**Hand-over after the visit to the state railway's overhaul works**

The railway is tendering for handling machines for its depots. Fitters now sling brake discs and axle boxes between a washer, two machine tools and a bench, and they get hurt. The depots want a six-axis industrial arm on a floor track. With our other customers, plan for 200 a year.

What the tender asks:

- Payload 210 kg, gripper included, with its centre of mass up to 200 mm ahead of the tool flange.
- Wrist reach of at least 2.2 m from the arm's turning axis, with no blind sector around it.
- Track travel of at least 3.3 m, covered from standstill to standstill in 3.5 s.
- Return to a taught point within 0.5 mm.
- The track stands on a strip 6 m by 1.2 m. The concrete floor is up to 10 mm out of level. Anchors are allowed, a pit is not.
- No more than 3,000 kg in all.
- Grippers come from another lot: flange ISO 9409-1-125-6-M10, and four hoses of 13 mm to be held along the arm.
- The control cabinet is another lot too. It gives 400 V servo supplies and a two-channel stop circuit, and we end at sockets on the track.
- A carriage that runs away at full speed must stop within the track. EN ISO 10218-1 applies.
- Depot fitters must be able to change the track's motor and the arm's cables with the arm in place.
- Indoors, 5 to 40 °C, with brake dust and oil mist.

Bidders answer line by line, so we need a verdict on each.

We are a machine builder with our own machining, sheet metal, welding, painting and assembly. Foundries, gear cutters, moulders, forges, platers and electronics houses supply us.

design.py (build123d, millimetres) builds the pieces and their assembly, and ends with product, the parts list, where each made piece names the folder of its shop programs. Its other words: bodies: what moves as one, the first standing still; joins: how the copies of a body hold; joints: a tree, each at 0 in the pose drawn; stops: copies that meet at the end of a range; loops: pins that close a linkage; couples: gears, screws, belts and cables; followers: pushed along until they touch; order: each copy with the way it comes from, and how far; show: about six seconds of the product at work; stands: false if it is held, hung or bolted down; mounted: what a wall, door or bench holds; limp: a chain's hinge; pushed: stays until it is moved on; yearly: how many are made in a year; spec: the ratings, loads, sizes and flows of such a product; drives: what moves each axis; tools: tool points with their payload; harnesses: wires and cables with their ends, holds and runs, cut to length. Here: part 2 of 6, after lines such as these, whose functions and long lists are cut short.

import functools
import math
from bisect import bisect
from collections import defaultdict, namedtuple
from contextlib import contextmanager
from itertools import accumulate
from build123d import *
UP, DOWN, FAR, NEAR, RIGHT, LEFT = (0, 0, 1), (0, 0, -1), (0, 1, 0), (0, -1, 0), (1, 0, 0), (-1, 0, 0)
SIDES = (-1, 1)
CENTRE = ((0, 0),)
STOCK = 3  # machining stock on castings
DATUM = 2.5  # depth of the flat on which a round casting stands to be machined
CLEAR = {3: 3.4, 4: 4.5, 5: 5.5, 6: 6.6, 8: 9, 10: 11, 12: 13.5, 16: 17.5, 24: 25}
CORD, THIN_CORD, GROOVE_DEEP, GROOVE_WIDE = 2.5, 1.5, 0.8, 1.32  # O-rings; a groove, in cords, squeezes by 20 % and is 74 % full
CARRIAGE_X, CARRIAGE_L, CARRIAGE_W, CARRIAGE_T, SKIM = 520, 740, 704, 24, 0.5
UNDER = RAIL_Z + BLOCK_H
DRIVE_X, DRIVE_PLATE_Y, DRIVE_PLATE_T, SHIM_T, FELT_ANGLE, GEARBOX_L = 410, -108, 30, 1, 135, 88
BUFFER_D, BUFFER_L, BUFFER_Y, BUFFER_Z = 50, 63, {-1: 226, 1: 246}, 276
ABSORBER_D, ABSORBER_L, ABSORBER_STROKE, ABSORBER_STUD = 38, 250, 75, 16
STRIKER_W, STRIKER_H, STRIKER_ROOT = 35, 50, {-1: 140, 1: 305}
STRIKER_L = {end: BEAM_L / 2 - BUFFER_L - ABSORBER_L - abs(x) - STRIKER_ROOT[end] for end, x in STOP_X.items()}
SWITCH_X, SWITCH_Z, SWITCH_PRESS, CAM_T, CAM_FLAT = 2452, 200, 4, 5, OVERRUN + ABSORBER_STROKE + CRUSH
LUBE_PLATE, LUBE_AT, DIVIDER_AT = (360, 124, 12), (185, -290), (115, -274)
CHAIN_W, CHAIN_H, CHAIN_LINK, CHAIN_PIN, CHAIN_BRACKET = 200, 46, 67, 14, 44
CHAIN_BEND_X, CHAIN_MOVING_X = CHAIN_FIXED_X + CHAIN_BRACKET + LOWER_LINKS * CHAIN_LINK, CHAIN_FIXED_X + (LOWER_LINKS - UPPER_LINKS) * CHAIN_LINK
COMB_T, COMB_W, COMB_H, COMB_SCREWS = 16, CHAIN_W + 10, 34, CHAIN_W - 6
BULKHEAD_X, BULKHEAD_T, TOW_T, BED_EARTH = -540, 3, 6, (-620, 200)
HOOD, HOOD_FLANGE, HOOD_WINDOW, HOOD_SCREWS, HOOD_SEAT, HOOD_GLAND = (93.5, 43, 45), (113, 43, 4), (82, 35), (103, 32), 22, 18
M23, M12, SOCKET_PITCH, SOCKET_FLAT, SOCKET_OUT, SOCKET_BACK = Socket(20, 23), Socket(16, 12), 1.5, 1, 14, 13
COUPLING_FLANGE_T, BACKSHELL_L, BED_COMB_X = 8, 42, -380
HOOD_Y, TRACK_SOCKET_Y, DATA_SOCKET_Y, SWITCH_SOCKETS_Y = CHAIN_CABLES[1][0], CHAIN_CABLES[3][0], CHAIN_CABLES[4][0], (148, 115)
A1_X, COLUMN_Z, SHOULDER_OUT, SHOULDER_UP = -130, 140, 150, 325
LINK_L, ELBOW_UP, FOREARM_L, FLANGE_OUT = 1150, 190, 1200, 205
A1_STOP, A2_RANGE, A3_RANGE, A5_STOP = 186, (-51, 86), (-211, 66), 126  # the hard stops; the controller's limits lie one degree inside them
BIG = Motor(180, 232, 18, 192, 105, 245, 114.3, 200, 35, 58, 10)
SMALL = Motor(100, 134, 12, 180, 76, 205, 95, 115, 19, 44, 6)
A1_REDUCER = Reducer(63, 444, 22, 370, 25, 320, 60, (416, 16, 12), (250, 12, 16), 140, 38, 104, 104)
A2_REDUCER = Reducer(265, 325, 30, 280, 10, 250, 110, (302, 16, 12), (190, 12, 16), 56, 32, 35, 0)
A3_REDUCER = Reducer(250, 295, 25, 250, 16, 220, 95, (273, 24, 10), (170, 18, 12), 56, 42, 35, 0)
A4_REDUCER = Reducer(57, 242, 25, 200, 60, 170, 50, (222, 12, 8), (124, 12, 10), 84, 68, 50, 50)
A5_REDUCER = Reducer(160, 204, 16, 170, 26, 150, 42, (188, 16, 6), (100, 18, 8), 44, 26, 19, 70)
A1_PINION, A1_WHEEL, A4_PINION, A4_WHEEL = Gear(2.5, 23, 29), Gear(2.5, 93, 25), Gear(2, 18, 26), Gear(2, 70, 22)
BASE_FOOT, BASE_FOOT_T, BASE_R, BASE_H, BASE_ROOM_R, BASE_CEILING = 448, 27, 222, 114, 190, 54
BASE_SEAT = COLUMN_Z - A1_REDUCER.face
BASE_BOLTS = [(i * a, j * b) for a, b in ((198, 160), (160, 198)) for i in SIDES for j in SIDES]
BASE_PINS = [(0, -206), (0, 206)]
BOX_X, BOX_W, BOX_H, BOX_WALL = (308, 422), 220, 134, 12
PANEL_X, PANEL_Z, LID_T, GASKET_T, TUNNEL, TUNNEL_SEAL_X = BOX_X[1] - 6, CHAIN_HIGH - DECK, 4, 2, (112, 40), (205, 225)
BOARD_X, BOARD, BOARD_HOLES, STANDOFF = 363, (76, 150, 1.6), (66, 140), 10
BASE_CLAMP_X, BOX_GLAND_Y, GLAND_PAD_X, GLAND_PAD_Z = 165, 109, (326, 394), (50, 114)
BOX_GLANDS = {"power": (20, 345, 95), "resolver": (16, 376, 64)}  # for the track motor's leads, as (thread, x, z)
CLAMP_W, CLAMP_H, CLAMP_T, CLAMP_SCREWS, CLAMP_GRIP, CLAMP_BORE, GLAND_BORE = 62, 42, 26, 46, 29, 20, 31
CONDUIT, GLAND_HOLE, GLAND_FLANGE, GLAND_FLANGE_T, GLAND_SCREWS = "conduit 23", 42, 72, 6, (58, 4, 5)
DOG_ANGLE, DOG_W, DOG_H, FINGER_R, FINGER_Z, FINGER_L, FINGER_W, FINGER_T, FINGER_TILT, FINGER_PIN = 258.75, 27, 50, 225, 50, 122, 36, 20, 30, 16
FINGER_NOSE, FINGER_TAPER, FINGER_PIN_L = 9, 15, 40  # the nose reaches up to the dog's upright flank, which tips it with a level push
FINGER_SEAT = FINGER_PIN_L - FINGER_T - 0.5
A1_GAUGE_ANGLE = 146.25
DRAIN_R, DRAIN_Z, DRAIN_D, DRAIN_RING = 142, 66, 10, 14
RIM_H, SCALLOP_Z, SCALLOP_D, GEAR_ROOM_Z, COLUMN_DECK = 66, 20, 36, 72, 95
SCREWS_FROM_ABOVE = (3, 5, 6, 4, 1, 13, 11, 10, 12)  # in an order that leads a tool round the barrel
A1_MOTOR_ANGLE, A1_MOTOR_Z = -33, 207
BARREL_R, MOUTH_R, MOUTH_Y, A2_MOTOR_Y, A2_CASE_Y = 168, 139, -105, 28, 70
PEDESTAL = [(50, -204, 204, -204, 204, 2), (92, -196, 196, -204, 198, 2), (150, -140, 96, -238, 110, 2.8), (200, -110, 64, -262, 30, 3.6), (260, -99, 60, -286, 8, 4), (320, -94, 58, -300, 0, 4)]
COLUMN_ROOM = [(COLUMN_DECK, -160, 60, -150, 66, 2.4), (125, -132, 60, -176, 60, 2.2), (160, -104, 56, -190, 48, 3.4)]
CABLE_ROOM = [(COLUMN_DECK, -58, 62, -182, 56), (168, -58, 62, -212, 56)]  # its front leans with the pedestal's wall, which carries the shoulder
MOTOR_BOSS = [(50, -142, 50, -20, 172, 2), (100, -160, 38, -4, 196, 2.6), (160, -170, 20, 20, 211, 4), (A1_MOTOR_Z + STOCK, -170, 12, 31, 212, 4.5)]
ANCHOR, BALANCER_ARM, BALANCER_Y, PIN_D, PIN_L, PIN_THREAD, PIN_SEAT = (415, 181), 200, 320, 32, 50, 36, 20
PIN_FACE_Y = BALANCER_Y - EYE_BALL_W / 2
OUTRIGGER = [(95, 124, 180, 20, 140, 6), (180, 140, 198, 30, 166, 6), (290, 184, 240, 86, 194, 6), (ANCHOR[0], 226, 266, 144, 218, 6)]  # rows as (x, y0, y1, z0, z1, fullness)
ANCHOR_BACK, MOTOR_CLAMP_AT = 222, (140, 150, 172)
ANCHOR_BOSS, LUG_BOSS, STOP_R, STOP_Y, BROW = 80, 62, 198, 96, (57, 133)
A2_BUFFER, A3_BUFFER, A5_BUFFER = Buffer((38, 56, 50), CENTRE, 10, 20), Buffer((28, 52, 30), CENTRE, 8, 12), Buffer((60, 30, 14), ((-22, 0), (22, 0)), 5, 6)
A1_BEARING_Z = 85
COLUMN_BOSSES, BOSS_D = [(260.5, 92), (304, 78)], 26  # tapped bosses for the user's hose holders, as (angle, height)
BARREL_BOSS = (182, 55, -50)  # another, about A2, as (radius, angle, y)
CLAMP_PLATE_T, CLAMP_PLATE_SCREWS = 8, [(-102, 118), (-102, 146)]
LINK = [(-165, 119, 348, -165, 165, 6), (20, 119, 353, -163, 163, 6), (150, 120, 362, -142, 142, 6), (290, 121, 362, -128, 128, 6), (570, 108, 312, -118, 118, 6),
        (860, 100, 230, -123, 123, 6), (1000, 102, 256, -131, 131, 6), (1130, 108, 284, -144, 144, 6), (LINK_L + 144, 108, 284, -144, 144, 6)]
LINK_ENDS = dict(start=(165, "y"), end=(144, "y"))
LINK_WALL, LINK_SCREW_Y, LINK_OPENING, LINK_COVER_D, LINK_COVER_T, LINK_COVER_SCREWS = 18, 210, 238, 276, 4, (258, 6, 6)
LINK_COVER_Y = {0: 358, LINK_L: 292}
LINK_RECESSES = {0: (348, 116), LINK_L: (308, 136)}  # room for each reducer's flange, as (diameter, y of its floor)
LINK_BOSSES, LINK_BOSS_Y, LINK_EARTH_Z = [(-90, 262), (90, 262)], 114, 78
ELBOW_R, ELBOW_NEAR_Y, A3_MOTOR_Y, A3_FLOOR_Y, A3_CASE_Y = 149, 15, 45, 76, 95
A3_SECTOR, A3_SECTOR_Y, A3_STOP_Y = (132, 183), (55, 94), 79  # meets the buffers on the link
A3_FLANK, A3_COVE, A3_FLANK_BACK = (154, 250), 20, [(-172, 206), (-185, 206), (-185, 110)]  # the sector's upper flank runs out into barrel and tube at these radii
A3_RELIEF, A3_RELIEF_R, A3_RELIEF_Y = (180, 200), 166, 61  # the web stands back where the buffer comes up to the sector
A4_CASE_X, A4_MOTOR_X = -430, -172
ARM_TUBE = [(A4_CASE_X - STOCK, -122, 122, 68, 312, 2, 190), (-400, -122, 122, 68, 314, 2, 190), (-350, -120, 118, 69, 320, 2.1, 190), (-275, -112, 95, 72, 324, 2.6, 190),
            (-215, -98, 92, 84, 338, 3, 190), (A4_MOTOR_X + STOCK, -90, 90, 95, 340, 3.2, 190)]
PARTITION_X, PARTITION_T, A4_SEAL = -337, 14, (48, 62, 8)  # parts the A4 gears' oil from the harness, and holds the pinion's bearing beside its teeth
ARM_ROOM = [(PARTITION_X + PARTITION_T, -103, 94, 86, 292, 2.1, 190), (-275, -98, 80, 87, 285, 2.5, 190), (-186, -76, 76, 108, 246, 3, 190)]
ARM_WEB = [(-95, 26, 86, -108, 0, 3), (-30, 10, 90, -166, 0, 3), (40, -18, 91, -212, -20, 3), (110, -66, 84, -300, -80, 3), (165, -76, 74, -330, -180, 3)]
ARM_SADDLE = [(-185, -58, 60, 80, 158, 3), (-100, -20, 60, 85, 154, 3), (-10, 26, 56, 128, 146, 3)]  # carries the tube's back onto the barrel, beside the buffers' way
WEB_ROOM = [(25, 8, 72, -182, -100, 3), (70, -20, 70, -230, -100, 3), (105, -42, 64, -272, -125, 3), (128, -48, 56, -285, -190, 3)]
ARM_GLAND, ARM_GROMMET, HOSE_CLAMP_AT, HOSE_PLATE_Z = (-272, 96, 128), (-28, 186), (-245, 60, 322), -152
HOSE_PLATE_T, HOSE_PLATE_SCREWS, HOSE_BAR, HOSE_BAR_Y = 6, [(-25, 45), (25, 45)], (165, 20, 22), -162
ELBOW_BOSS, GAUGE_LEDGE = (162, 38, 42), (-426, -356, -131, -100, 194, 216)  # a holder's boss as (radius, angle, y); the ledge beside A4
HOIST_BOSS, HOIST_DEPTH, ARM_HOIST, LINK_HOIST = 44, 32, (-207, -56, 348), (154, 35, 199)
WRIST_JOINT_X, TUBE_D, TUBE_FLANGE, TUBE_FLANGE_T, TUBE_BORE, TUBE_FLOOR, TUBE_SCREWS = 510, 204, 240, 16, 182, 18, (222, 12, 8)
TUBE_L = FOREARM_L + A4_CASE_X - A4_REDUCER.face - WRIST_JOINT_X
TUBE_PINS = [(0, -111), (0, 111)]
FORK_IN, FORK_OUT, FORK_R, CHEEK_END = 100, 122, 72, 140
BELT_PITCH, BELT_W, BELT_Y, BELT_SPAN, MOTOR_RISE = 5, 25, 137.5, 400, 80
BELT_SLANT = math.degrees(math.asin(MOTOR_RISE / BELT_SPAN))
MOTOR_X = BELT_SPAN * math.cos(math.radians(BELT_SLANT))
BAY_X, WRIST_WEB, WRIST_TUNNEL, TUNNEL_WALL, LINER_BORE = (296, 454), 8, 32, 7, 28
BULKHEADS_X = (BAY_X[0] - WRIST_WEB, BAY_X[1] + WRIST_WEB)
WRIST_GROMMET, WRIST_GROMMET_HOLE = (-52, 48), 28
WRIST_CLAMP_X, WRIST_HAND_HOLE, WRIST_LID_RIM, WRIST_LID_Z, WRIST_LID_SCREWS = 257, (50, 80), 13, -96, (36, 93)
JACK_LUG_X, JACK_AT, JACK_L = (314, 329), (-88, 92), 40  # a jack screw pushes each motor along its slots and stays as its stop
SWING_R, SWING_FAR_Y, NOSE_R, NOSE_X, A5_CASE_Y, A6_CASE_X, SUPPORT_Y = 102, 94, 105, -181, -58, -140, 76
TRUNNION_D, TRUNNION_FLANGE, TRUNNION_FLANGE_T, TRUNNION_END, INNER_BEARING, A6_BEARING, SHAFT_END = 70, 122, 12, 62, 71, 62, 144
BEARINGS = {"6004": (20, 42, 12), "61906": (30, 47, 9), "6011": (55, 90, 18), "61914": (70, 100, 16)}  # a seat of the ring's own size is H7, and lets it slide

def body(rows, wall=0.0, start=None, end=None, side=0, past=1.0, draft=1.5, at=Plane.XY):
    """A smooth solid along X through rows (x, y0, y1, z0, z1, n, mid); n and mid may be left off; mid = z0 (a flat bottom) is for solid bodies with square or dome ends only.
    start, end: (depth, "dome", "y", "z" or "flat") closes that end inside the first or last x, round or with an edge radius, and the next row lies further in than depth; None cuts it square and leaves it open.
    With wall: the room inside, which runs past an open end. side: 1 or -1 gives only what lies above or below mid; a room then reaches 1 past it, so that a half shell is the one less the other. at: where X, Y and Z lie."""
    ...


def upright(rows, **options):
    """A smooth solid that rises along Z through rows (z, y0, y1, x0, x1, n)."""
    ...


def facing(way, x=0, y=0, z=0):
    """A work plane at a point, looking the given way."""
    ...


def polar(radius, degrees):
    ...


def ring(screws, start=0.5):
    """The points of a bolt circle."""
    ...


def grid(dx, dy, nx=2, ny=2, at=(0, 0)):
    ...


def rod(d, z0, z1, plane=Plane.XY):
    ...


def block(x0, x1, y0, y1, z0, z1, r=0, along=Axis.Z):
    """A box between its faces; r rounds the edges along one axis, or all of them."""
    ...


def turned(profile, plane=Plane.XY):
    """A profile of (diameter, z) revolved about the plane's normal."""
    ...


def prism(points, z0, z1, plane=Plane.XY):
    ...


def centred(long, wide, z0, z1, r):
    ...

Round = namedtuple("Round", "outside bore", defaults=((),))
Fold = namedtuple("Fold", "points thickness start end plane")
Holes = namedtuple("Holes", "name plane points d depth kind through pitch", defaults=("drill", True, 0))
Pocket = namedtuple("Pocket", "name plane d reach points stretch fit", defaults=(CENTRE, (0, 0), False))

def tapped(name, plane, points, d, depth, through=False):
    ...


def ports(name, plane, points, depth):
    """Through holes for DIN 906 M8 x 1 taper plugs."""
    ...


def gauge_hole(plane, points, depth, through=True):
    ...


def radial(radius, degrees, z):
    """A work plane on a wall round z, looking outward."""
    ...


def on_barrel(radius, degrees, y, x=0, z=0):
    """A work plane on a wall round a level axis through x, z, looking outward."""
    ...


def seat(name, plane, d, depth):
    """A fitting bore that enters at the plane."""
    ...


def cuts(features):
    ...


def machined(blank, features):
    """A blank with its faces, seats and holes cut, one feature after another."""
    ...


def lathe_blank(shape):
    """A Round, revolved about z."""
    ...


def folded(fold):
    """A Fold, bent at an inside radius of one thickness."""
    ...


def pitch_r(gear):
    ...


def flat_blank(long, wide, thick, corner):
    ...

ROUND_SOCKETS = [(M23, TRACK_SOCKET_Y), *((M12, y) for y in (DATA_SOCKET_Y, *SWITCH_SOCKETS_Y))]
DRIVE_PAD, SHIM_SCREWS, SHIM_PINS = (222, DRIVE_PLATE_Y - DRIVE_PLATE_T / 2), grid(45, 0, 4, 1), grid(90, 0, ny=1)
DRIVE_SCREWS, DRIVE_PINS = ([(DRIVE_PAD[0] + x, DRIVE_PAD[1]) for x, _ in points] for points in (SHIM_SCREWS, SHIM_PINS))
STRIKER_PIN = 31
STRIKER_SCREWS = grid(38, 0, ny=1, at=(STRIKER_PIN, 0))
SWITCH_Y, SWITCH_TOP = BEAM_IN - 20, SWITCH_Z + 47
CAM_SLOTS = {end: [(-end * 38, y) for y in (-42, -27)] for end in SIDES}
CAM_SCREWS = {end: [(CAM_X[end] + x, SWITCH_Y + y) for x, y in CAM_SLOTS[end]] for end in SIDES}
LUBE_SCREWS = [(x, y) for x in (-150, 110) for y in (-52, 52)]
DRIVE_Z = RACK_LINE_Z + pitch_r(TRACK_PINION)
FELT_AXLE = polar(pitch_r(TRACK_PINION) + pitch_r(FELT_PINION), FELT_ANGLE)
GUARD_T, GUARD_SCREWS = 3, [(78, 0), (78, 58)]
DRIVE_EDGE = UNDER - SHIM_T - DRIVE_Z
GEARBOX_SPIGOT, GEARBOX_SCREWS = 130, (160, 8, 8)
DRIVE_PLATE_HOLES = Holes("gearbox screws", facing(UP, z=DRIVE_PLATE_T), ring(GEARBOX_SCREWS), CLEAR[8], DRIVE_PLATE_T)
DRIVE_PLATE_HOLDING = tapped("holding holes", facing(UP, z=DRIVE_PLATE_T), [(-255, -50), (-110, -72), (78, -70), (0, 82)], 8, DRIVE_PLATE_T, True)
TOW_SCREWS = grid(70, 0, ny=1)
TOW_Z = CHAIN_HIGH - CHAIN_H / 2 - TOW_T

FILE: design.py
DRIVE_PLATE_CUTS = [
    DRIVE_PLATE_HOLDING,
    DRIVE_PLATE_HOLES,
    Pocket("counterbores", facing(UP, z=DRIVE_PLATE_T - 9), 15, 9, ring(GEARBOX_SCREWS)),
    seat("gearbox seat", facing(DOWN), GEARBOX_SPIGOT, DRIVE_PLATE_T + 0.5),
    Pocket("top edge", facing(DOWN, -215, DRIVE_EDGE + 16, DRIVE_PLATE_T + 0.5), 20, DRIVE_PLATE_T + 0.5, stretch=(222, 12)),
    tapped("felt pinion's axle", facing(UP, z=DRIVE_PLATE_T), [FELT_AXLE], 10, DRIVE_PLATE_T, True),
    tapped("guard screws", facing(UP, z=DRIVE_PLATE_T), GUARD_SCREWS, 6, 12),
    tapped("carriage screws", facing(FAR, 0, DRIVE_EDGE, DRIVE_PLATE_T / 2), [(x - DRIVE_X, 0) for x, _ in DRIVE_SCREWS], 12, 26),
    Holes("carriage pins", facing(FAR, 0, DRIVE_EDGE, DRIVE_PLATE_T / 2), [(x - DRIVE_X, 0) for x, _ in DRIVE_PINS], 12, 17, "ream", False),
    tapped("tow bracket", facing(FAR, 0, TOW_Z - DRIVE_Z, DRIVE_PLATE_T / 2), TOW_SCREWS, 6, 11),
]


def drive_plate_blank():
    top, edge = TOW_Z - DRIVE_Z, DRIVE_EDGE + 2
    with BuildPart() as plate:
        with BuildSketch() as outline:
            Polygon((-280, edge), (-280, -60), (-120, -94), (94, -94), (94, top), (-93, top), (-93, edge), align=None)
            fillet([v for v in outline.vertices() if abs(v.Y - edge) > 1], 10)
            Circle(GEARBOX_SPIGOT / 2 - STOCK, mode=Mode.SUBTRACT)
        extrude(amount=DRIVE_PLATE_T)
    return plate.part


def make_drive_plate():
    return machined(drive_plate_blank(), DRIVE_PLATE_CUTS)


def make_drive_shim():  # its thickness is chosen to set the pinion's play
    with BuildPart() as shim:
        with BuildSketch():
            RectangleRounded(166, DRIVE_PLATE_T, 3)
            with Locations(SHIM_SCREWS + SHIM_PINS):
                Circle(CLEAR[12] / 2, mode=Mode.SUBTRACT)
        extrude(amount=SHIM_T)
    return shim.part


# The guard is a front with two sides, a top and a tab, in the drive plate's frame. Its gaps are under 12, and it lifts straight off.
GUARD_X, GUARD_Y, GUARD_FRONT, GUARD_LIP = (-99.5, 53), (-34, 100), 94.5, 12
GUARD_TAB = DRIVE_PLATE_T + GUARD_T / 2
GUARD_FOLDS = [Fold([(GUARD_X[0], DRIVE_PLATE_T + 10), (GUARD_X[0], GUARD_FRONT), (GUARD_X[1], GUARD_FRONT), (GUARD_X[1], GUARD_TAB), (90, GUARD_TAB)], GUARD_T, 2 * GUARD_T - GUARD_Y[1], -GUARD_Y[0], facing(NEAR)),
               Fold([(GUARD_Y[1], DRIVE_PLATE_T + 3), (GUARD_Y[1], GUARD_FRONT), (GUARD_Y[0] - GUARD_LIP, GUARD_FRONT)], GUARD_T, GUARD_X[0] + 2 * GUARD_T, GUARD_X[1] - 2 * GUARD_T, facing(RIGHT))]


def make_pinion_guard():
    with BuildPart() as guard:
        add([folded(fold) for fold in GUARD_FOLDS])
        add([rod(CLEAR[6], 0, GUARD_T, facing(UP, *point, DRIVE_PLATE_T)) for point in GUARD_SCREWS], mode=Mode.SUBTRACT)
    return guard.part


CAM_BAR_T, CAM_BAR_SCREWS = 8, grid(40, 0, ny=1, at=(105, 0))


def striker_cuts(end):
    holes = [tapped("carriage screws", facing(UP), STRIKER_SCREWS, 10, 15), Holes("carriage pin", facing(UP, STRIKER_PIN), CENTRE, 12, 17, "ream", False),
             tapped("absorber's stud", facing(RIGHT, STRIKER_L[end], 0, BUFFER_Z - UNDER), CENTRE, 12, ABSORBER_STUD + 1)]
    return holes + [tapped("cam bar screws", facing(UP), CAM_BAR_SCREWS, 6, 14)] * (end > 0)


def striker(end):
    """A solid bar that carries a shock absorber on its end; its top is z = 0."""
    return machined(block(0, STRIKER_L[end], -STRIKER_W / 2, STRIKER_W / 2, -STRIKER_H, 0), striker_cuts(end))


def make_striker():
    return striker(1)


def make_short_striker():
    return striker(-1)


CAM_WIDE, CAM_DROP, CAM_RAMP = 50, UNDER - SWITCH_TOP + SWITCH_PRESS, (14, 8)
CAM_HALF = CAM_FLAT / 2 + CAM_RAMP[0]
CAM_FOLD = Fold([(-CAM_WIDE, -CAM_T / 2), (0, -CAM_T / 2), (0, -CAM_DROP)], CAM_T, -CAM_HALF, CAM_HALF, facing(RIGHT))


def make_switch_cam():  # trips the switch just past the stroke and holds it until the carriage stands; its slots set the place
    with BuildPart() as cam:
        add(folded(CAM_FOLD))
        for end in SIDES:
            add(prism([(end * CAM_FLAT / 2, -CAM_DROP), (end * CAM_HALF, CAM_RAMP[1] - CAM_DROP), (end * CAM_HALF, -CAM_DROP)], -CAM_T, CAM_T, facing(NEAR)), mode=Mode.SUBTRACT)
            add(cuts([Pocket("slots", facing(UP, z=-CAM_T), CLEAR[6], CAM_T, CAM_SLOTS[end], (8, 0))]), mode=Mode.SUBTRACT)
    return cam.part


# The cam bar reaches round the track motor; its origin is the far striker's.
CAM_BAR_HOLES = [(x - STRIKER_ROOT[1], y - BUFFER_Y[1]) for x, y in CAM_SCREWS[1]]
CAM_BAR_CUTS = [tapped("cam screws", facing(UP, z=CAM_BAR_T), CAM_BAR_HOLES, 6, CAM_BAR_T, True)]


def cam_bar_blank():
    (x, y), half = CAM_BAR_HOLES[0], STRIKER_W / 2 - 2
    with BuildPart() as bar:
        with BuildSketch() as outline:
            Polygon((72, half), (72, -half), (190, -half), (x - 40, y - 12), (x + 16, y - 12), (x + 16, y + 36), (215, half), align=None)
            fillet(outline.vertices(), 6)
            with Locations(CAM_BAR_SCREWS):
                Circle(CLEAR[6] / 2, mode=Mode.SUBTRACT)
        extrude(amount=CAM_BAR_T)
    return bar.part


def make_cam_bar():
    return machined(cam_bar_blank(), CAM_BAR_CUTS)


# The tow bracket's origin is over the pinion's axis, in the middle of the drive plate's edge.
TOW_AT = Vector(CARRIAGE_X + DRIVE_X, DRIVE_PLATE_Y - DRIVE_PLATE_T / 2, TOW_Z)
COMB_GAP = COMB_T / 2 + 1
COMB_POINTS, CHAIN_SCREWS = grid(0, COMB_SCREWS, 1, at=(-COMB_GAP, 0)), grid(0, CHAIN_W - 80, 1, at=(10, 0))
BED_COMB_POINTS = grid(0, COMB_SCREWS, 1, at=(BED_COMB_X, 0))
TOW_CUTS = [tapped("comb and chain screws", facing(UP, CHAIN_MOVING_X - TOW_AT.X, -TOW_AT.Y, TOW_T), COMB_POINTS + CHAIN_SCREWS, 5, TOW_T, True)]


def tow_blank():
    with BuildPart() as bracket:
        with BuildSketch():
            with Locations((0, -DRIVE_PLATE_T / 2)):
                RectangleRounded(92, CHAIN_W + 43, 4, align=(Align.CENTER, Align.MIN))
            with Locations(TOW_SCREWS):
                Circle(CLEAR[6] / 2, mode=Mode.SUBTRACT)
        extrude(amount=TOW_T)
    return bracket.part


def make_tow_bracket():
    return machined(tow_blank(), TOW_CUTS)


DIVIDER_SCREWS = grid(50, 0, ny=1)
LUBE_PLATE_CUTS = [Holes("screw holes", facing(UP, z=LUBE_PLATE[2]), LUBE_SCREWS + [(x + DIVIDER_AT[0] - LUBE_AT[0], DIVIDER_AT[1] - LUBE_AT[1]) for x, _ in DIVIDER_SCREWS], CLEAR[6], LUBE_PLATE[2])]


def lube_plate_blank():
    return flat_blank(*LUBE_PLATE, 10)


def make_lubrication_plate():
    return machined(lube_plate_blank(), LUBE_PLATE_CUTS)


# ---------------------------------------------------------------- Base

BOX_MID = (BOX_X[0] + PANEL_X) / 2
LID_SCREWS = grid(56, BOX_W - BOX_WALL - 4, at=(BOX_MID, 0))
PANEL_FACE, HOOD_FACE = (facing(RIGHT, PANEL_X, y, PANEL_Z) for y in (0, HOOD_Y))
FINGER = radial(FINGER_R, DOG_ANGLE - 180, FINGER_Z)
DRAIN_SEAT, DRAIN_MOUTH = facing(UP, -DRAIN_R, 0, BASE_SEAT), radial(BASE_R, 180, DRAIN_Z)
BASE_HOLDING = ports("holding holes", facing(DOWN, z=BASE_CEILING), ring((350, 4)), BASE_SEAT + 5 - BASE_CEILING)
BASE_CUTS = [
    BASE_HOLDING,
    Pocket("underside", facing(DOWN, 99, 16), 80, STOCK, stretch=(590, 418)),
    Pocket("screw seats", facing(DOWN, z=BASE_CEILING + 2), 28, 3, ring(A1_REDUCER.out_screws)),
    Holes("locating pins", facing(DOWN), BASE_PINS, 12, 16, "ream", False),
    tapped("harness clamp", facing(DOWN, BASE_CLAMP_X, 0, BASE_CEILING), grid(0, CLAMP_SCREWS, 1), 6, 16),
    Pocket("lid face", facing(UP, BOX_MID, 0, BOX_H), 64, STOCK, stretch=(76, 180)),
    Pocket("socket face", Plane((PANEL_X + 7.4, 0, PANEL_Z - 26), x_dir=FAR, z_dir=UP), 14.8, 60, stretch=(BOX_W + 4, 0)),
    seat("carrier seat", facing(UP, z=BASE_SEAT + 5), A1_REDUCER.out, 5),
    seat("tube seat", facing(UP, z=BASE_SEAT), 124, 5),
    Holes("carrier screws", facing(UP, z=BASE_SEAT), ring(A1_REDUCER.out_screws), CLEAR[16], BASE_SEAT - BASE_CEILING),
    Pocket("drain seal", DRAIN_SEAT.offset(-GROOVE_DEEP * CORD), DRAIN_RING + 2 * CORD, GROOVE_DEEP * CORD),
    Holes("drain well", DRAIN_SEAT, CENTRE, DRAIN_D, BASE_SEAT - DRAIN_Z + 2, through=False),
    Holes("drain", DRAIN_MOUTH, CENTRE, DRAIN_D, BASE_R - DRAIN_R + 1, through=False),
    Holes("drain thread", DRAIN_MOUTH, CENTRE, 12, 15, "tap", False, 1.5),
    Pocket("bolt seats", facing(UP, z=BASE_FOOT_T), 44, 3, BASE_BOLTS),
    Holes("foot bolts", facing(UP, z=BASE_FOOT_T), BASE_BOLTS, CLEAR[24], BASE_FOOT_T),
    tapped("lid screws", facing(UP, z=BOX_H), LID_SCREWS, 5, 12),
    tapped("board standoffs", facing(UP, BOARD_X, 0, BOX_WALL), grid(*BOARD_HOLES), 3, BOX_WALL, True),
    Holes("weep hole", radial(BASE_R + 1, 160, BASE_SEAT + 11), CENTRE, 6, 38),
    Pocket("gland face", facing(UP, sum(GLAND_PAD_X) / 2, BOX_GLAND_Y + 9.4, GLAND_PAD_Z[0]), 18.8, 66, stretch=(76, 0)),
    *[Holes("gland threads", facing(FAR, x, BOX_GLAND_Y, z), CENTRE, d, BOX_WALL + 1, "tap", True, SOCKET_PITCH) for d, x, z in BOX_GLANDS.values()],
    tapped("socket screws", HOOD_FACE, grid(*HOOD_SCREWS), 4, 8),
    *[Holes("socket threads", PANEL_FACE, [(y, 0)], socket.thread, BOX_WALL + 1, "tap", True, SOCKET_PITCH) for socket, y in ROUND_SOCKETS[:2]],
    Holes("finger's seat", FINGER, CENTRE, FINGER_PIN, FINGER_SEAT, "ream", False),
    tapped("finger's thread", FINGER.offset(-FINGER_SEAT), CENTRE, 12, 20, True),
    gauge_hole(radial(BASE_R, A1_GAUGE_ANGLE, BASE_H - 14), CENTRE, 12, False),
]


def drafted(x0, x1, y0, y1, z1, r, edge=0):
    """A rounded pad that rises from the base's parting with 1.2 degrees of draft; edge rounds its top."""
    lean = 2 * (z1 + STOCK) * math.tan(math.radians(1.2))
    with BuildPart() as pad:
        for z, less in ((-STOCK, 0), (z1, lean)):
            with BuildSketch(facing(UP, (x0 + x1) / 2, (y0 + y1) / 2, z)):
                RectangleRounded(x1 - x0 - less, y1 - y0 - less, r - less / 2)
        loft(ruled=True)
        if edge:
            fillet(pad.edges().group_by(Axis.Z)[-1], edge)
    return pad.part


def finger_boss():
    """A pad with the V in which the stop finger lies over."""
    with BuildPart() as boss:
        add(Rot(Z=DOG_ANGLE - 180) * drafted(196, FINGER_R + FINGER_T + 3, -82, 82, BASE_H - 6, 6))
        root = FINGER_W / 2 / math.sin(math.radians(FINGER_TILT))
        side = [(up, (up + root) * math.tan(math.radians(FINGER_TILT))) for up in (-FINGER_W / 2 - 2, FINGER_L)]
        add(prism(side + [(up, -out) for up, out in side[::-1]], -40, 40, FINGER), mode=Mode.SUBTRACT)
    return boss.part


def finger_blank():
    to_corner = math.atan2(FINGER_W / 2, -FINGER_TAPER) - math.acos(FINGER_NOSE / math.hypot(FINGER_W / 2, FINGER_TAPER))
    along, across = polar(FINGER_NOSE, math.degrees(to_corner))
    edge = [(0, FINGER_W / 2), (FINGER_L - FINGER_TAPER, FINGER_W / 2), (FINGER_L + along, across)]
    with BuildPart() as finger:
        with BuildSketch():
            Circle(FINGER_W / 2)
            with Locations((FINGER_L, 0)):
                Circle(FINGER_NOSE)
            Polygon(*[(x, -y) for x, y in edge], *edge[::-1], align=None)
        extrude(amount=FINGER_T)
    return finger.part


FINGER_CUTS = [Holes("pivot", facing(UP, z=FINGER_T), CENTRE, FINGER_PIN + 0.5, FINGER_T)]


def make_stop_finger():  # mild steel, so that it yields before the castings do
    return machined(finger_blank(), FINGER_CUTS)


@functools.cache
def base_body():
    half = BASE_FOOT / 2
    with BuildPart() as base:
        add(drafted(-half, half, -half, half, BASE_FOOT_T + 2, 32))
        add(turned([(0, -STOCK), (2 * BASE_R + 1, -STOCK), (2 * BASE_R - 4, BASE_H - 4), (2 * BASE_R - 12, BASE_H), (0, BASE_H)]))
        add(drafted(-126, 72, -half + 0.4, -150, 92, 8, 4))  # pad for the rating plate
        add(drafted(180, BOX_X[0] + 30, -72, 72, BASE_H - 2, 20, 14))  # cable neck
        add(drafted(*BOX_X, -BOX_W / 2, BOX_W / 2, BOX_H + STOCK, 10))
        add(drafted(*GLAND_PAD_X, 0, BOX_W / 2 + STOCK + 1, GLAND_PAD_Z[1], 4))
        add(finger_boss())
    return base.part


def tunnel(x0, x1):
    return block(x0, x1, -TUNNEL[0] / 2, TUNNEL[0] / 2, BOX_WALL, BOX_WALL + TUNNEL[1], 8, Axis.X)


@functools.cache
def base_cores():
    """The room under the reducer with the cable tunnel and the box, and the reducer's cup."""
    inside = BOX_W / 2 - BOX_WALL - 1
    with BuildPart() as room:
        add(turned([(0, -30), (2 * BASE_ROOM_R - 2, -30), (2 * BASE_ROOM_R, -STOCK), (2 * BASE_ROOM_R - 2, BASE_CEILING - 6), (2 * BASE_ROOM_R - 14, BASE_CEILING),
                    (124, BASE_CEILING), (94, BASE_CEILING + 14), (92, BASE_SEAT + 5), (2 * BASE_ROOM_R - 4, BASE_SEAT + 5), (2 * BASE_ROOM_R, BASE_SEAT + 8),
                    (2 * BASE_ROOM_R + 2, BASE_H), (2 * BASE_ROOM_R, BASE_H + 30), (0, BASE_H + 30)]))
        add(tunnel(150, 260))
        add(block(228, BOX_X[0] + 30, -57, 57, BOX_WALL, 98, 10, Axis.X))
        add(block(BOX_X[0] + BOX_WALL, PANEL_X - BOX_WALL, -inside, inside, BOX_WALL, BOX_H + 30, 8))
        add(HOOD_FACE * centred(*HOOD_WINDOW, -30, 5, 3))
    return [room.part]


def casting(outside, cores):
    with BuildPart() as poured:
        add(outside)
        for core in cores:
            add(core, mode=Mode.SUBTRACT)
    return poured.part


def make_base():
    return machined(casting(base_body(), base_cores()), BASE_CUTS)


# ---------------------------------------------------------------- Column

A1_MOTOR_AT = polar(pitch_r(A1_PINION) + pitch_r(A1_WHEEL), A1_MOTOR_ANGLE)
RIM_POINTS = ring(A1_REDUCER.case_screws, 0)
RIM_ABOVE = [RIM_POINTS[k] for k in SCREWS_FROM_ABOVE]
RIM_BELOW = [(x, -y) for x, y in RIM_POINTS if (x, y) not in RIM_ABOVE]  # as seen from below
BALANCER_ANGLE = math.degrees(math.atan2(ANCHOR[1] - SHOULDER_UP, ANCHOR[0] + SHOULDER_OUT))
LUG = polar(BALANCER_ARM, BALANCER_ANGLE)


def on_a2(way, y):
    return facing(way, -SHOULDER_OUT, y, SHOULDER_UP)


def stop_face(centre, angle, turn, buffer):
    """Where a buffer stands that meets a radial face when that has come to this angle about the centre."""
    (x, z), (nx, nz) = polar(STOP_R, angle), polar(1, angle + 90 * turn)
    return Plane(Vector(centre) + (x, 0, z), x_dir=FAR, z_dir=(nx, 0, nz)).offset(-buffer.size[2])


def buffer_holes(planes, buffer):
    return [tapped("buffer screws", plane, buffer.screws, buffer.thread, buffer.thread + 7) for plane in planes]


def sector(inner, outer, angles, y0, y1):
    """A piece of a ring about y, with radial end faces."""
    with BuildPart() as piece:
        with BuildSketch(facing(NEAR, y=y1)) as outline:
            Circle(outer)
            Circle(inner, mode=Mode.SUBTRACT)
            Polygon((0, 0), *(polar(2 * outer, angle) for angle in angles), align=None, mode=Mode.INTERSECT)
            fillet(outline.vertices(), 6)
        extrude(amount=y1 - y0)
    return piece.part


def stop_dog():
    """Its lower corners are cut to lie flat on the finger; the column stands on its face to be machined."""
    with BuildPart() as dog:
        add(Rot(Z=DOG_ANGLE) * block(BASE_R - 20, FINGER_R + FINGER_T + 14, -DOG_W / 2, DOG_W / 2, 1, DOG_H))
        split(bisect_by=facing(FAR, y=-FINGER_R - FINGER_T))
        for side in SIDES:
            add(Pos(Z=-COLUMN_Z) * Rot(Z=side * A1_STOP) * FINGER.location * Rot(Z=side * FINGER_TILT) * centred(4 * FINGER_L, FINGER_W, -40, 40, 0), mode=Mode.SUBTRACT)
    return dog.part


def motor_seat(motor, plane, reach):
    """Flange face, spigot bore and screw holes of a servo motor."""
    screw = 12 if motor is BIG else 8
    return [Pocket("motor face", plane, 50, reach, stretch=(motor.frame - (46 if motor is BIG else 38),) * 2), seat("motor spigot", plane, motor.spigot, 6),
            tapped("motor screws", plane, ring((motor.pcd, 4)), screw, 21 if motor is BIG else 16)]


def pin_seat(x, z, boss, depth, through=False):
    plane = facing(FAR, x, PIN_FACE_Y, z)
    return [Pocket("pin boss", plane, boss + 4, STOCK), seat("pin seat", plane, PIN_D, PIN_SEAT), tapped("pin thread", plane.offset(-PIN_SEAT), CENTRE, 24, depth, through)]


A2_STOPS = [stop_face((-SHOULDER_OUT, STOP_Y, SHOULDER_UP), edge + angle, -end, A2_BUFFER) for end, edge, angle in zip(SIDES, BROW, A2_RANGE)]
COLUMN_BOSS_FACES = [radial(BASE_R - 6, *boss) for boss in COLUMN_BOSSES] + [on_barrel(*BARREL_BOSS, -SHOULDER_OUT, SHOULDER_UP)]
COLUMN_HOLDING = tapped("holding holes", facing(DOWN, z=-STOCK), [polar(208, a) for a in (79, 105, 124, 236, 259, 281)], 8, RIM_H + STOCK, True)
COLUMN_OIL = ports("oil holes", on_a2(NEAR, A2_MOTOR_Y - STOCK), ring((236, 4), 0), 30)
A1_PORTS = [ports("oil ports", radial(BASE_R, angle, 42), CENTRE, 42) for angle in (169, -11)]
COLUMN_CUTS = [
    COLUMN_HOLDING,
    Holes("holding recesses", COLUMN_HOLDING.plane, COLUMN_HOLDING.points, 22, 10, through=False),
    COLUMN_OIL,
    *A1_PORTS,
    Pocket("rim face", facing(DOWN), 2 * BASE_R + 12, STOCK),
    seat("A1 case seat", facing(DOWN), A1_REDUCER.pilot, 12),
    seat("seal seat", facing(DOWN, z=GEAR_ROOM_Z), 120, 12),
    tapped("rim screws from below", facing(DOWN), RIM_BELOW, 12, 24),
    Pocket("scallop floors", facing(UP, z=SCALLOP_Z), 22, STOCK, RIM_ABOVE),
    Holes("rim screws from above", facing(UP, z=SCALLOP_Z), RIM_ABOVE, CLEAR[12], SCALLOP_Z),
    *motor_seat(BIG, facing(UP, *A1_MOTOR_AT, A1_MOTOR_Z), STOCK),
    Pocket("pinion way", facing(UP, *A1_MOTOR_AT, A1_MOTOR_Z - 37), BIG.spigot - 1.3, 31),
    seat("pinion bearing seat", facing(UP, *A1_MOTOR_AT, A1_BEARING_Z + 20), BEARINGS["6011"][1], 21),
    *motor_seat(BIG, on_a2(NEAR, A2_MOTOR_Y), STOCK)[:2],
    tapped("A2 motor screws", on_a2(NEAR, A2_MOTOR_Y), ring((BIG.pcd, 4)), 12, 15),  # blind, as oil stands behind the wall
    Pocket("A2 case face", on_a2(FAR, A2_CASE_Y), 2 * BARREL_R + 4, STOCK),
    seat("A2 case seat", on_a2(FAR, A2_CASE_Y), A2_REDUCER.pilot, 11),
    tapped("A2 case screws", on_a2(FAR, A2_CASE_Y), ring(A2_REDUCER.case_screws), 12, 24),
    *pin_seat(*ANCHOR, ANCHOR_BOSS, PIN_FACE_Y - PIN_SEAT - ANCHOR_BACK, True),
    Pocket("clamp pad", facing(UP, *MOTOR_CLAMP_AT), 30, STOCK, stretch=(8, 46)),
    tapped("clamp screws", facing(UP, *MOTOR_CLAMP_AT), grid(0, CLAMP_SCREWS, 1), 6, 16),
    *buffer_holes(A2_STOPS, A2_BUFFER),
    *[tapped("holder screws", plane, CENTRE, 6, 13) for plane in COLUMN_BOSS_FACES],
    gauge_hole(radial(BASE_R, A1_GAUGE_ANGLE, 30), CENTRE, 10, False),
    gauge_hole(facing(UP, -SHOULDER_OUT, 30, SHOULDER_UP + BARREL_R - DATUM), CENTRE, 10, False),
    tapped("clamp plate screws", facing(UP, z=COLUMN_DECK), CLAMP_PLATE_SCREWS, 8, 13),
]


@functools.cache
def column_body():
    d, far = 2 * BARREL_R, A2_CASE_Y + STOCK
    with BuildPart() as column:
        add(turned([(0, -STOCK), (2 * BASE_R, -STOCK), (2 * BASE_R, RIM_H - 14), (2 * BASE_R - 6, RIM_H - 4), (2 * BASE_R - 20, RIM_H), (0, RIM_H)]))
        add(upright(PEDESTAL, draft=0))
        add(upright(MOTOR_BOSS, draft=0))
        barrel = rod(d, MOUTH_Y, far, on_a2(FAR, 0))
        add(barrel.fillet(20, barrel.edges().filter_by(GeomType.CIRCLE).sort_by(Axis.Y)[:1]))
        add(body(OUTRIGGER, draft=0))  # carries the balancer
        add(rod(ANCHOR_BOSS, ANCHOR_BACK, PIN_FACE_Y + STOCK, facing(FAR, ANCHOR[0], 0, ANCHOR[1])))
        add(Pos(MOTOR_CLAMP_AT) * block(-16, 16, -35, 35, -50, STOCK, 6))
        for plane in A2_STOPS:
            add((plane * block(-87, 19, -90, 90, -46, 0, 6)) & turned([(0, 0), (d - 16, 0), (2 * STOP_R + 76, 60), (2 * STOP_R + 76, 120), (0, 120)], on_a2(FAR, 0)))
        add([stop_dog(), *(rod(BOSS_D, -30, 0, plane) for plane in COLUMN_BOSS_FACES)])
        split(bisect_by=facing(DOWN, z=SHOULDER_UP + BARREL_R - DATUM))
    return column.part


@functools.cache
def column_cores():
    room = A1_REDUCER.pilot - 2 * STOCK
    gears = turned([(0, -10), (room, -10), (room, GEAR_ROOM_Z - 4), (room - 8, GEAR_ROOM_Z), (108, GEAR_ROOM_Z), (108, COLUMN_DECK + 5), (0, COLUMN_DECK + 5)])
    pinion = turned([(0, 60), (76, 60), (76, A1_BEARING_Z + 2), (84, A1_BEARING_Z + 2), (84, A1_BEARING_Z + 20), (100, A1_BEARING_Z + 20), (108, 150), (108, A1_MOTOR_Z + 10), (0, A1_MOTOR_Z + 10)], facing(UP, *A1_MOTOR_AT))
    with BuildPart() as cable_room:
        for z, y0, y1, x0, x1 in CABLE_ROOM:
            with BuildSketch(facing(UP, (x0 + x1) / 2, (y0 + y1) / 2, z)):
                RectangleRounded(x1 - x0, y1 - y0, 40)
        loft(ruled=True)
    cables = cable_room.part + upright(COLUMN_ROOM, draft=0) + block(-62, 8, -80, 36, 150, 200, 16, None)
    window = block(-150, -10, 20, 340, COLUMN_DECK, 148, 6, Axis.Y) + block(-40, 26, 126, 340, COLUMN_DECK, 148, 6, Axis.Y)
    floor, recess = A2_MOTOR_Y - STOCK, A2_REDUCER.pilot - 2 * STOCK
    mouth = turned([(0, -260), (2 * MOUTH_R + 6, -260), (2 * MOUTH_R, MOUTH_Y), (2 * MOUTH_R - 4, floor - 6), (2 * MOUTH_R - 16, floor), (108, floor), (108, 54),
                    (recess, 54), (recess, A2_CASE_Y + STOCK), (2 * BARREL_R + 4, A2_CASE_Y + STOCK), (2 * BARREL_R + 4, 130), (0, 130)], on_a2(FAR, 0))
    riser = block(-190, -110, -48, 16, 150, 215, 14)  # for the A2 motor's leads
    scallops = [Solid.make_cone(SCALLOP_D / 2, SCALLOP_D / 2 + 7, 160, facing(UP, *point, SCALLOP_Z + STOCK)) for point in RIM_ABOVE]
    return [gears, pinion, cables, window, mouth, riser, *scallops]


def make_column():
    return machined(casting(column_body(), column_cores()), COLUMN_CUTS)


# ---------------------------------------------------------------- Link arm

LINK_HUBS = [(0, A2_REDUCER, A2_CASE_Y + A2_REDUCER.face), (LINK_L, A3_REDUCER, A3_CASE_Y + A3_REDUCER.face)]
LINK_WEB_Y = (191, 203)
LINK_HOLDING = tapped("holding holes", facing(FAR, 0, LINK_WEB_Y[1], LINK_L / 2), grid(90, LINK_L), 8, 12, True)
A3_STOPS = [stop_face((0, A3_STOP_Y, LINK_L), edge + angle, -end, A3_BUFFER) for end, edge, angle in zip(SIDES, A3_SECTOR, A3_RANGE)]
LINK_HOIST_FACE, LINK_EARTH_FACE = on_barrel(*LINK_HOIST, z=LINK_L), facing(FAR, 0, LINK_SCREW_Y, LINK_EARTH_Z)
LINK_CUTS = [LINK_HOLDING, *pin_seat(*LUG, LUG_BOSS, 41), *buffer_holes(A3_STOPS, A3_BUFFER), tapped("holder screws", facing(NEAR, y=LINK_BOSS_Y), LINK_BOSSES, 6, 13),
             gauge_hole(facing(UP, 0, STOP_Y, STOP_R + 24), CENTRE, 10, False), gauge_hole(facing(RIGHT, ELBOW_R - 2, 160, LINK_L), CENTRE, 8, False),
             tapped("hoist thread", LINK_HOIST_FACE, CENTRE, 16, HOIST_DEPTH), tapped("earth screw", LINK_EARTH_FACE, CENTRE, 6, 14)]

for z, reducer, y in LINK_HUBS:
    LINK_CUTS += [
        seat("output seat", facing(NEAR, 0, y - 5, z), reducer.out, 5),
        Pocket("cover face", facing(FAR, 0, LINK_COVER_Y[z], z), LINK_COVER_D + 8, 8),
        Pocket("screw face", facing(FAR, 0, LINK_SCREW_Y, z), reducer.out_screws[0] + 26, STOCK),
        Holes("output screws", facing(NEAR, 0, y, z), ring(reducer.out_screws), CLEAR[reducer.out_screws[2]], LINK_SCREW_Y - y),
        tapped("cover screws", facing(FAR, 0, LINK_COVER_Y[z], z), ring(LINK_COVER_SCREWS), 6, 12),
    ]


@functools.cache
def link_body():
    with BuildPart() as link:
        add(upright(LINK, **LINK_ENDS))
        add(rod(320, 116, 190, facing(FAR)))
        add(rod(294, 136, 200, facing(FAR, z=LINK_L)))
        for z, y in LINK_COVER_Y.items():
            add(rod(LINK_COVER_D + 2, y - 40, y + STOCK, facing(FAR, z=z)))
        add(sector(STOP_R - 24, STOP_R + 24, BROW, 76, 140))  # meets the A2 buffers
        add([rod(BOSS_D, LINK_BOSS_Y, 135, facing(FAR, x, 0, z)) for x, z in LINK_BOSSES])
        add(rod(HOIST_BOSS, -20, 0, LINK_HOIST_FACE))
        with BuildSketch(facing(NEAR, y=115)) as wedge:  # carries the A3 buffers
            corners = [plane.from_local_coords((0, side * 31)) for plane in A3_STOPS for side in SIDES]
            Polygon(*[(point.X, point.Z) for point in corners], align=None)
            fillet(wedge.vertices(), 4)
        extrude(wedge.sketch, amount=115 - A3_STOP_Y + 15, dir=NEAR)
        with BuildSketch(facing(NEAR, y=PIN_FACE_Y - 35)) as lug:  # carries the balancer's pin
            with Locations((LUG[0] - 40, LUG[1])):
                SlotCenterToCenter(80, 68)
        extrude(lug.sketch, amount=70)
        add(rod(LUG_BOSS, PIN_FACE_Y - 45, PIN_FACE_Y + STOCK, facing(FAR, LUG[0], 0, LUG[1])))
    return link.part


@functools.cache
def link_cores():
    """The room that runs from hub to head, and the recess for each reducer."""
    floor = LINK_SCREW_Y + STOCK
    with BuildPart() as room:
        add(upright(LINK, wall=LINK_WALL, **LINK_ENDS))
        for z, y in LINK_COVER_Y.items():
            add(rod(300 if z else 340, 90, floor, facing(FAR, z=z)), mode=Mode.SUBTRACT)
            add(rod(LINK_COVER_D - 4, y - 22, y + 20, facing(FAR, z=z)), mode=Mode.SUBTRACT)
            add(turned([(0, LINK_WEB_Y[1]), (124, LINK_WEB_Y[1]), (136, floor), (LINK_OPENING, floor), (LINK_OPENING, y + 60), (0, y + 60)], facing(FAR, z=z)))
        clear, rim = LINK_RECESSES[LINK_L]
        collar = clear + 2 * LINK_WALL  # ties A3's cup to the near and side walls, and shuts the room
        add(turned([(0, 90), (collar, 90), (collar, rim + LINK_WALL), (clear - LINK_WALL, LINK_WEB_Y[0]), (0, LINK_WEB_Y[0])], facing(FAR, z=LINK_L)), mode=Mode.SUBTRACT)
    recesses = []
    for (z, reducer, y), (clear, rim) in zip(LINK_HUBS, LINK_RECESSES.values()):
        d = reducer.pilot + 12
        recesses.append(turned([(0, 50), (clear, 50), (clear, rim), (d, rim), (d - 2, y - 7), (d - 6, y - 5), (136, y - 5), (124, LINK_WEB_Y[0]), (0, LINK_WEB_Y[0])], facing(FAR, z=z)))
    return [room.part, recesses[0], recesses[1] + block(-170, 170, 50, 136, LINK_L - 110, LINK_L + 170)]


def make_link_arm():
    return machined(casting(link_body(), link_cores()), LINK_CUTS)


# ---------------------------------------------------------------- Arm housing

A4_MOTOR_Z = ELBOW_UP + pitch_r(A4_PINION) + pitch_r(A4_WHEEL)
A4_CASE = facing(LEFT, A4_CASE_X, 0, ELBOW_UP)
A4_MOTOR = facing(RIGHT, A4_MOTOR_X, 0, A4_MOTOR_Z)
ARM_HOIST_FACE, ELBOW_BOSS_FACE = facing(UP, *ARM_HOIST), on_barrel(*ELBOW_BOSS)
ARM_OIL = ports("oil holes", facing(NEAR, y=A3_MOTOR_Y - STOCK), ring((220, 4), 0), 36)
ARM_HOLDING = ports("holding holes", facing(RIGHT, A4_MOTOR_X + STOCK), [(-62, 212), (40, 168), (58, 208)], 17)
PARTITION_HOLDING = ports("holding holes", facing(LEFT, PARTITION_X), [(-y, z) for y, z in ARM_HOLDING.points], PARTITION_T)
A4_PORTS = [ports("oil ports", facing(way, PARTITION_X - 16, 0, ELBOW_UP).offset(122), CENTRE, 28) for way in (DOWN, FAR)]
ARM_CUTS = [
    ARM_OIL,
    ARM_HOLDING,
    PARTITION_HOLDING,
    *A4_PORTS,
    Pocket("A3 case face", facing(FAR, y=A3_CASE_Y), 2 * ELBOW_R + 8, STOCK),
    seat("A3 case seat", facing(FAR, y=A3_CASE_Y), A3_REDUCER.pilot, 11),
    tapped("A3 case screws", facing(FAR, y=A3_CASE_Y), ring(A3_REDUCER.case_screws), 10, 24),
    Pocket("gland face", facing(FAR, *ARM_GLAND), GLAND_FLANGE + 6, 12),
    Holes("gland hole", facing(FAR, *ARM_GLAND), CENTRE, GLAND_HOLE, ARM_GLAND[1] - 30),
    tapped("gland screws", facing(FAR, *ARM_GLAND), ring(GLAND_SCREWS), 5, 12),
    *motor_seat(BIG, facing(NEAR, y=A3_MOTOR_Y), STOCK),
    Pocket("A4 case face", A4_CASE, A4_REDUCER.flange + 16, STOCK),
    seat("A4 case seat", A4_CASE, A4_REDUCER.pilot, 12),
    seat("seal seat", facing(LEFT, PARTITION_X, 0, ELBOW_UP), A4_SEAL[1], A4_SEAL[2] + 1),
    tapped("A4 case screws", A4_CASE, ring(A4_REDUCER.case_screws), 8, 20),
    *motor_seat(SMALL, A4_MOTOR, STOCK),
    Holes("pinion bearing seat", facing(RIGHT, PARTITION_X + PARTITION_T, 0, A4_MOTOR_Z), CENTRE, BEARINGS["61906"][1], PARTITION_T, "bore"),
    Pocket("grommet hole", facing(RIGHT, ARM_ROOM[-1][0] - 1, *ARM_GROMMET), 44, 18),
    tapped("hose clamp", facing(UP, *HOSE_CLAMP_AT), grid(0, CLAMP_SCREWS, 1), 6, 16),
    tapped("hoist thread", ARM_HOIST_FACE, CENTRE, 16, HOIST_DEPTH),
    tapped("holder screw", ELBOW_BOSS_FACE, CENTRE, 6, 13),
    tapped("hose plate", facing(DOWN, z=HOSE_PLATE_Z), [(x, -y) for x, y in HOSE_PLATE_SCREWS], 8, 16),
    gauge_hole(facing(RIGHT, ELBOW_R - DATUM, 50), CENTRE, 10, False),
    gauge_hole(facing(FAR, ARM_TUBE[1][0], ARM_TUBE[1][2] + 1, ELBOW_UP), CENTRE, 10, False),
]


@functools.cache
def arm_body():
    x, y, z = HOSE_CLAMP_AT
    with BuildPart() as housing:
        add(body(ARM_TUBE, draft=0))
        add(upright(ARM_WEB, draft=0))
        add(body(ARM_SADDLE, draft=0))
        add(sector(A3_RELIEF_R, STOP_R + 32, A3_RELIEF, A3_RELIEF_Y, A3_CASE_Y), mode=Mode.SUBTRACT)
        barrel = rod(2 * ELBOW_R, ELBOW_NEAR_Y, A3_CASE_Y + STOCK, facing(FAR))
        add(barrel.fillet(12, barrel.edges().filter_by(GeomType.CIRCLE).sort_by(Axis.Y)[:1]))
        add(rod(GLAND_FLANGE + 2, 40, ARM_GLAND[1] + STOCK, facing(FAR, ARM_GLAND[0], 0, ARM_GLAND[2])))
        add(block(x - 16, x + 16, y - 36, y + 34, 235, z, 6))
        add(block(-42, 42, 30, 62, HOSE_PLATE_Z, -130, 6))
        add([rod(HOIST_BOSS, -60, 0, ARM_HOIST_FACE), rod(BOSS_D, -25, 0, ELBOW_BOSS_FACE), block(*GAUGE_LEDGE, 5, None)])
        add(sector(ELBOW_R - 4, STOP_R + 32, A3_SECTOR, *A3_SECTOR_Y))
        with BuildSketch(facing(NEAR, y=A3_SECTOR_Y[1])) as flank:
            ends = [polar(radius, A3_SECTOR[0]) for radius in A3_FLANK]
            Polygon(polar(ELBOW_R - 3, A3_SECTOR[0] - 20), *ends, *A3_FLANK_BACK, polar(ELBOW_R - 10, A3_SECTOR[0] + 10), align=None)
            fillet([flank.vertices().sort_by_distance(end)[0] for end in ends], A3_COVE)
        extrude(amount=A3_SECTOR_Y[1] - A3_SECTOR_Y[0])
        split(bisect_by=facing(LEFT, ELBOW_R - DATUM))
    return housing.part


@functools.cache
def arm_cores():
    x, y, z = HOSE_CLAMP_AT
    wall, bore = PARTITION_X - A4_MOTOR_X, BEARINGS["61906"][1] - 2 * STOCK
    with BuildPart() as room:
        add(body(ARM_ROOM, draft=0))
        add(upright(WEB_ROOM, draft=0) - rod(2 * ELBOW_R + 6, -100, 100, facing(FAR)))
        add(block(-196, -160, -52, 52, A4_MOTOR_Z - 52, 340, 12, Axis.X), mode=Mode.SUBTRACT)  # bosses for the motor
        add(rod(94, -68, 0, A4_MOTOR), mode=Mode.SUBTRACT)
        add(rod(70, -170, 0, A4_MOTOR), mode=Mode.SUBTRACT)  # tunnel round the pinion shaft
        add(rod(A4_REDUCER.pilot - 2 * STOCK, A4_CASE_X - PARTITION_X, 40, A4_CASE))
        add(rod(A4_SEAL[1] - 2 * STOCK, -120, 0, A4_CASE))
        add(rod(38, -10, 50, facing(RIGHT, ARM_ROOM[-1][0], *ARM_GROMMET)))
        add(turned([(0, -196), (50, -196), (50, wall), (bore, wall), (bore, wall + PARTITION_T), (52, wall + PARTITION_T), (52, -48), (70, -48), (70, 20), (0, 20)], A4_MOTOR))
    floor, recess = A3_MOTOR_Y - STOCK, A3_REDUCER.pilot - 2 * STOCK
    motor = turned([(0, -160), (308, -160), (272, 8), (254, 17), (252, floor), (108, floor), (108, A3_FLOOR_Y), (recess, A3_FLOOR_Y), (recess, 160), (0, 160)], facing(FAR))
    return [room.part, motor, block(x - 17, x + 17, y - 34, y + 40, z, z + 30)]


def make_arm_housing():
    return machined(casting(arm_body(), arm_cores()), ARM_CUTS)


# ---------------------------------------------------------------- Forearm tube: z = 0 on the A4 output, z toward the wrist

TUBE_SPIGOT, TUBE_NECK = 4, TUBE_L - TUBE_FLANGE_T
TUBE_TURNED = Round([(TUBE_D + 6, -TUBE_SPIGOT), (TUBE_D + 8, 1 - TUBE_SPIGOT), (TUBE_D + 8, 30), (TUBE_D, 110), (TUBE_D, TUBE_NECK), (TUBE_FLANGE, TUBE_NECK), (TUBE_FLANGE, TUBE_L)],
                    [(A4_REDUCER.out + 2, -TUBE_SPIGOT), (A4_REDUCER.out, 1 - TUBE_SPIGOT), (A4_REDUCER.out, 0), (60, 0), (60, 3), (44, 3), (44, TUBE_L)])
TUBE_FLANGE_HOLES = Holes("wrist screws", facing(UP, z=TUBE_L), ring(TUBE_SCREWS), CLEAR[8], TUBE_FLANGE_T)
TUBE_CUTS = [
    TUBE_FLANGE_HOLES,
    Holes("wrist pins", facing(UP, z=TUBE_L), TUBE_PINS, 8, TUBE_FLANGE_T, "ream"),
    Pocket("screw face", facing(UP, z=TUBE_FLOOR), 156, STOCK),
    Holes("output screws", facing(DOWN), ring(A4_REDUCER.out_screws), CLEAR[10], TUBE_FLOOR),
    gauge_hole(radial(TUBE_D / 2 + 4, 180, TUBE_FLOOR / 2), CENTRE, 10, False),
]


def tube_cores():
    floor = TUBE_FLOOR + STOCK
    return [turned([(0, -40), (37, -40), (40, floor), (TUBE_BORE - 14, floor), (TUBE_BORE, floor + 8), (TUBE_BORE, TUBE_L + STOCK), (TUBE_BORE - 6, TUBE_L + 60), (0, TUBE_L + 60)])]


def tube_turned():
    """The casting as it leaves the lathe."""
    return casting(lathe_blank(TUBE_TURNED), tube_cores())


def make_forearm_tube():
    return machined(tube_turned(), TUBE_CUTS)


# ---------------------------------------------------------------- Wrist housing: the far cheek is the near one turned half round A4


def cheek(side, y=FORK_OUT):
    """The outside of a cheek, on the A5 axis, with x along its belt."""
    along, rise = polar(1, BELT_SLANT)
    return Plane((0, side * y, 0), x_dir=(along, 0, -side * rise), z_dir=(0, side, 0))


def belt_outline(radius, end):
    """Round at the cross shaft, square with round corners at the motor."""
    with BuildSketch() as outline:
        with BuildLine():
            Polyline((0, -radius), (BELT_SPAN + end / 2, -end / 2), (BELT_SPAN + end / 2, end / 2), (0, radius))
            ThreePointArc((0, radius), (-radius, 0), (0, -radius))
        make_face()
        fillet(outline.vertices().group_by(Axis.X)[-1], end / 2 - 32)
    return outline.sketch


WRIST_HOLDING = Holes("holding holes", facing(UP, MOTOR_X, 0, WRIST_WEB), grid(80, 130), 9, 2 * WRIST_WEB)  # they also drain the upper bay
TRUNNION_JACKS = ring(A5_REDUCER.out_screws)[::9]  # two places of the ring are threads that push the trunnion out
TRUNNION_SCREWS = [point for point in ring(A5_REDUCER.out_screws) if point not in TRUNNION_JACKS]
A5_STOPS = [Plane(Rot(Y=-end * A5_STOP) * Plane((NOSE_X + 30, 0, -end * (NOSE_R + A5_BUFFER.size[2])), x_dir=FAR, z_dir=(0, 0, end)).location) for end in SIDES]
MOTOR_CHEEKS = {side: facing((0, side, 0), MOTOR_X, side * FORK_OUT, -side * MOTOR_RISE) for side in SIDES}
JACKS = {side: facing(LEFT, JACK_LUG_X[0], *(-side * v for v in JACK_AT)) for side in SIDES}
BAY_GROMMETS = {side: facing(RIGHT, BAY_X[0], *(-side * v for v in WRIST_GROMMET)) for side in SIDES}
WRIST_LID, WRIST_SHELF = (facing(DOWN, WRIST_CLAMP_X, 0, z) for z in (WRIST_LID_Z, CLAMP_H / 2))
WRIST_LID_SIZE, SHELF_T, LINER_L = [side + 2 * WRIST_LID_RIM for side in WRIST_HAND_HOLE], 13, BULKHEADS_X[1] - BULKHEADS_X[0]
WRIST_CUTS = [
    WRIST_HOLDING,
    Pocket("lid face", WRIST_LID, 64, STOCK, [(-30, 0)], (100, 70)),
    tapped("lid screws", WRIST_LID, grid(*WRIST_LID_SCREWS), 5, 12),
    tapped("clamp screws", WRIST_SHELF, grid(0, CLAMP_SCREWS, 1), 6, SHELF_T, True),
    Holes("tunnel", facing(RIGHT, BULKHEADS_X[1]), CENTRE, WRIST_TUNNEL, LINER_L),
    *[tapped("jack screw", plane, CENTRE, 6, JACK_LUG_X[1] - JACK_LUG_X[0], True) for plane in JACKS.values()],
    Pocket("fork gap", facing(UP, z=-FORK_R - 24), 64, 2 * FORK_R + 50, stretch=(170, 2 * FORK_IN - 64)),
    Pocket("joint face", facing(UP, WRIST_JOINT_X + 33, 0, -TUBE_FLANGE / 2 - 2), 64, TUBE_FLANGE + 4, stretch=(2, TUBE_FLANGE + 30)),
    tapped("joint screws", facing(RIGHT, WRIST_JOINT_X), ring(TUBE_SCREWS), 8, 19),
    Holes("joint pins", facing(RIGHT, WRIST_JOINT_X), TUBE_PINS, 8, 12, "ream", False),
    Holes("A5 output screws", cheek(-1, FORK_OUT - TRUNNION_FLANGE_T), TRUNNION_SCREWS, CLEAR[8], FORK_OUT - TRUNNION_FLANGE_T - FORK_IN),
    tapped("trunnion screws", cheek(1, FORK_OUT - TRUNNION_FLANGE_T), TRUNNION_SCREWS, 8, FORK_OUT - TRUNNION_FLANGE_T - FORK_IN, True),
    *buffer_holes(A5_STOPS, A5_BUFFER),
    gauge_hole(facing(UP, 0, (FORK_IN + FORK_OUT) / 2, FORK_R), CENTRE, 6, False),
]
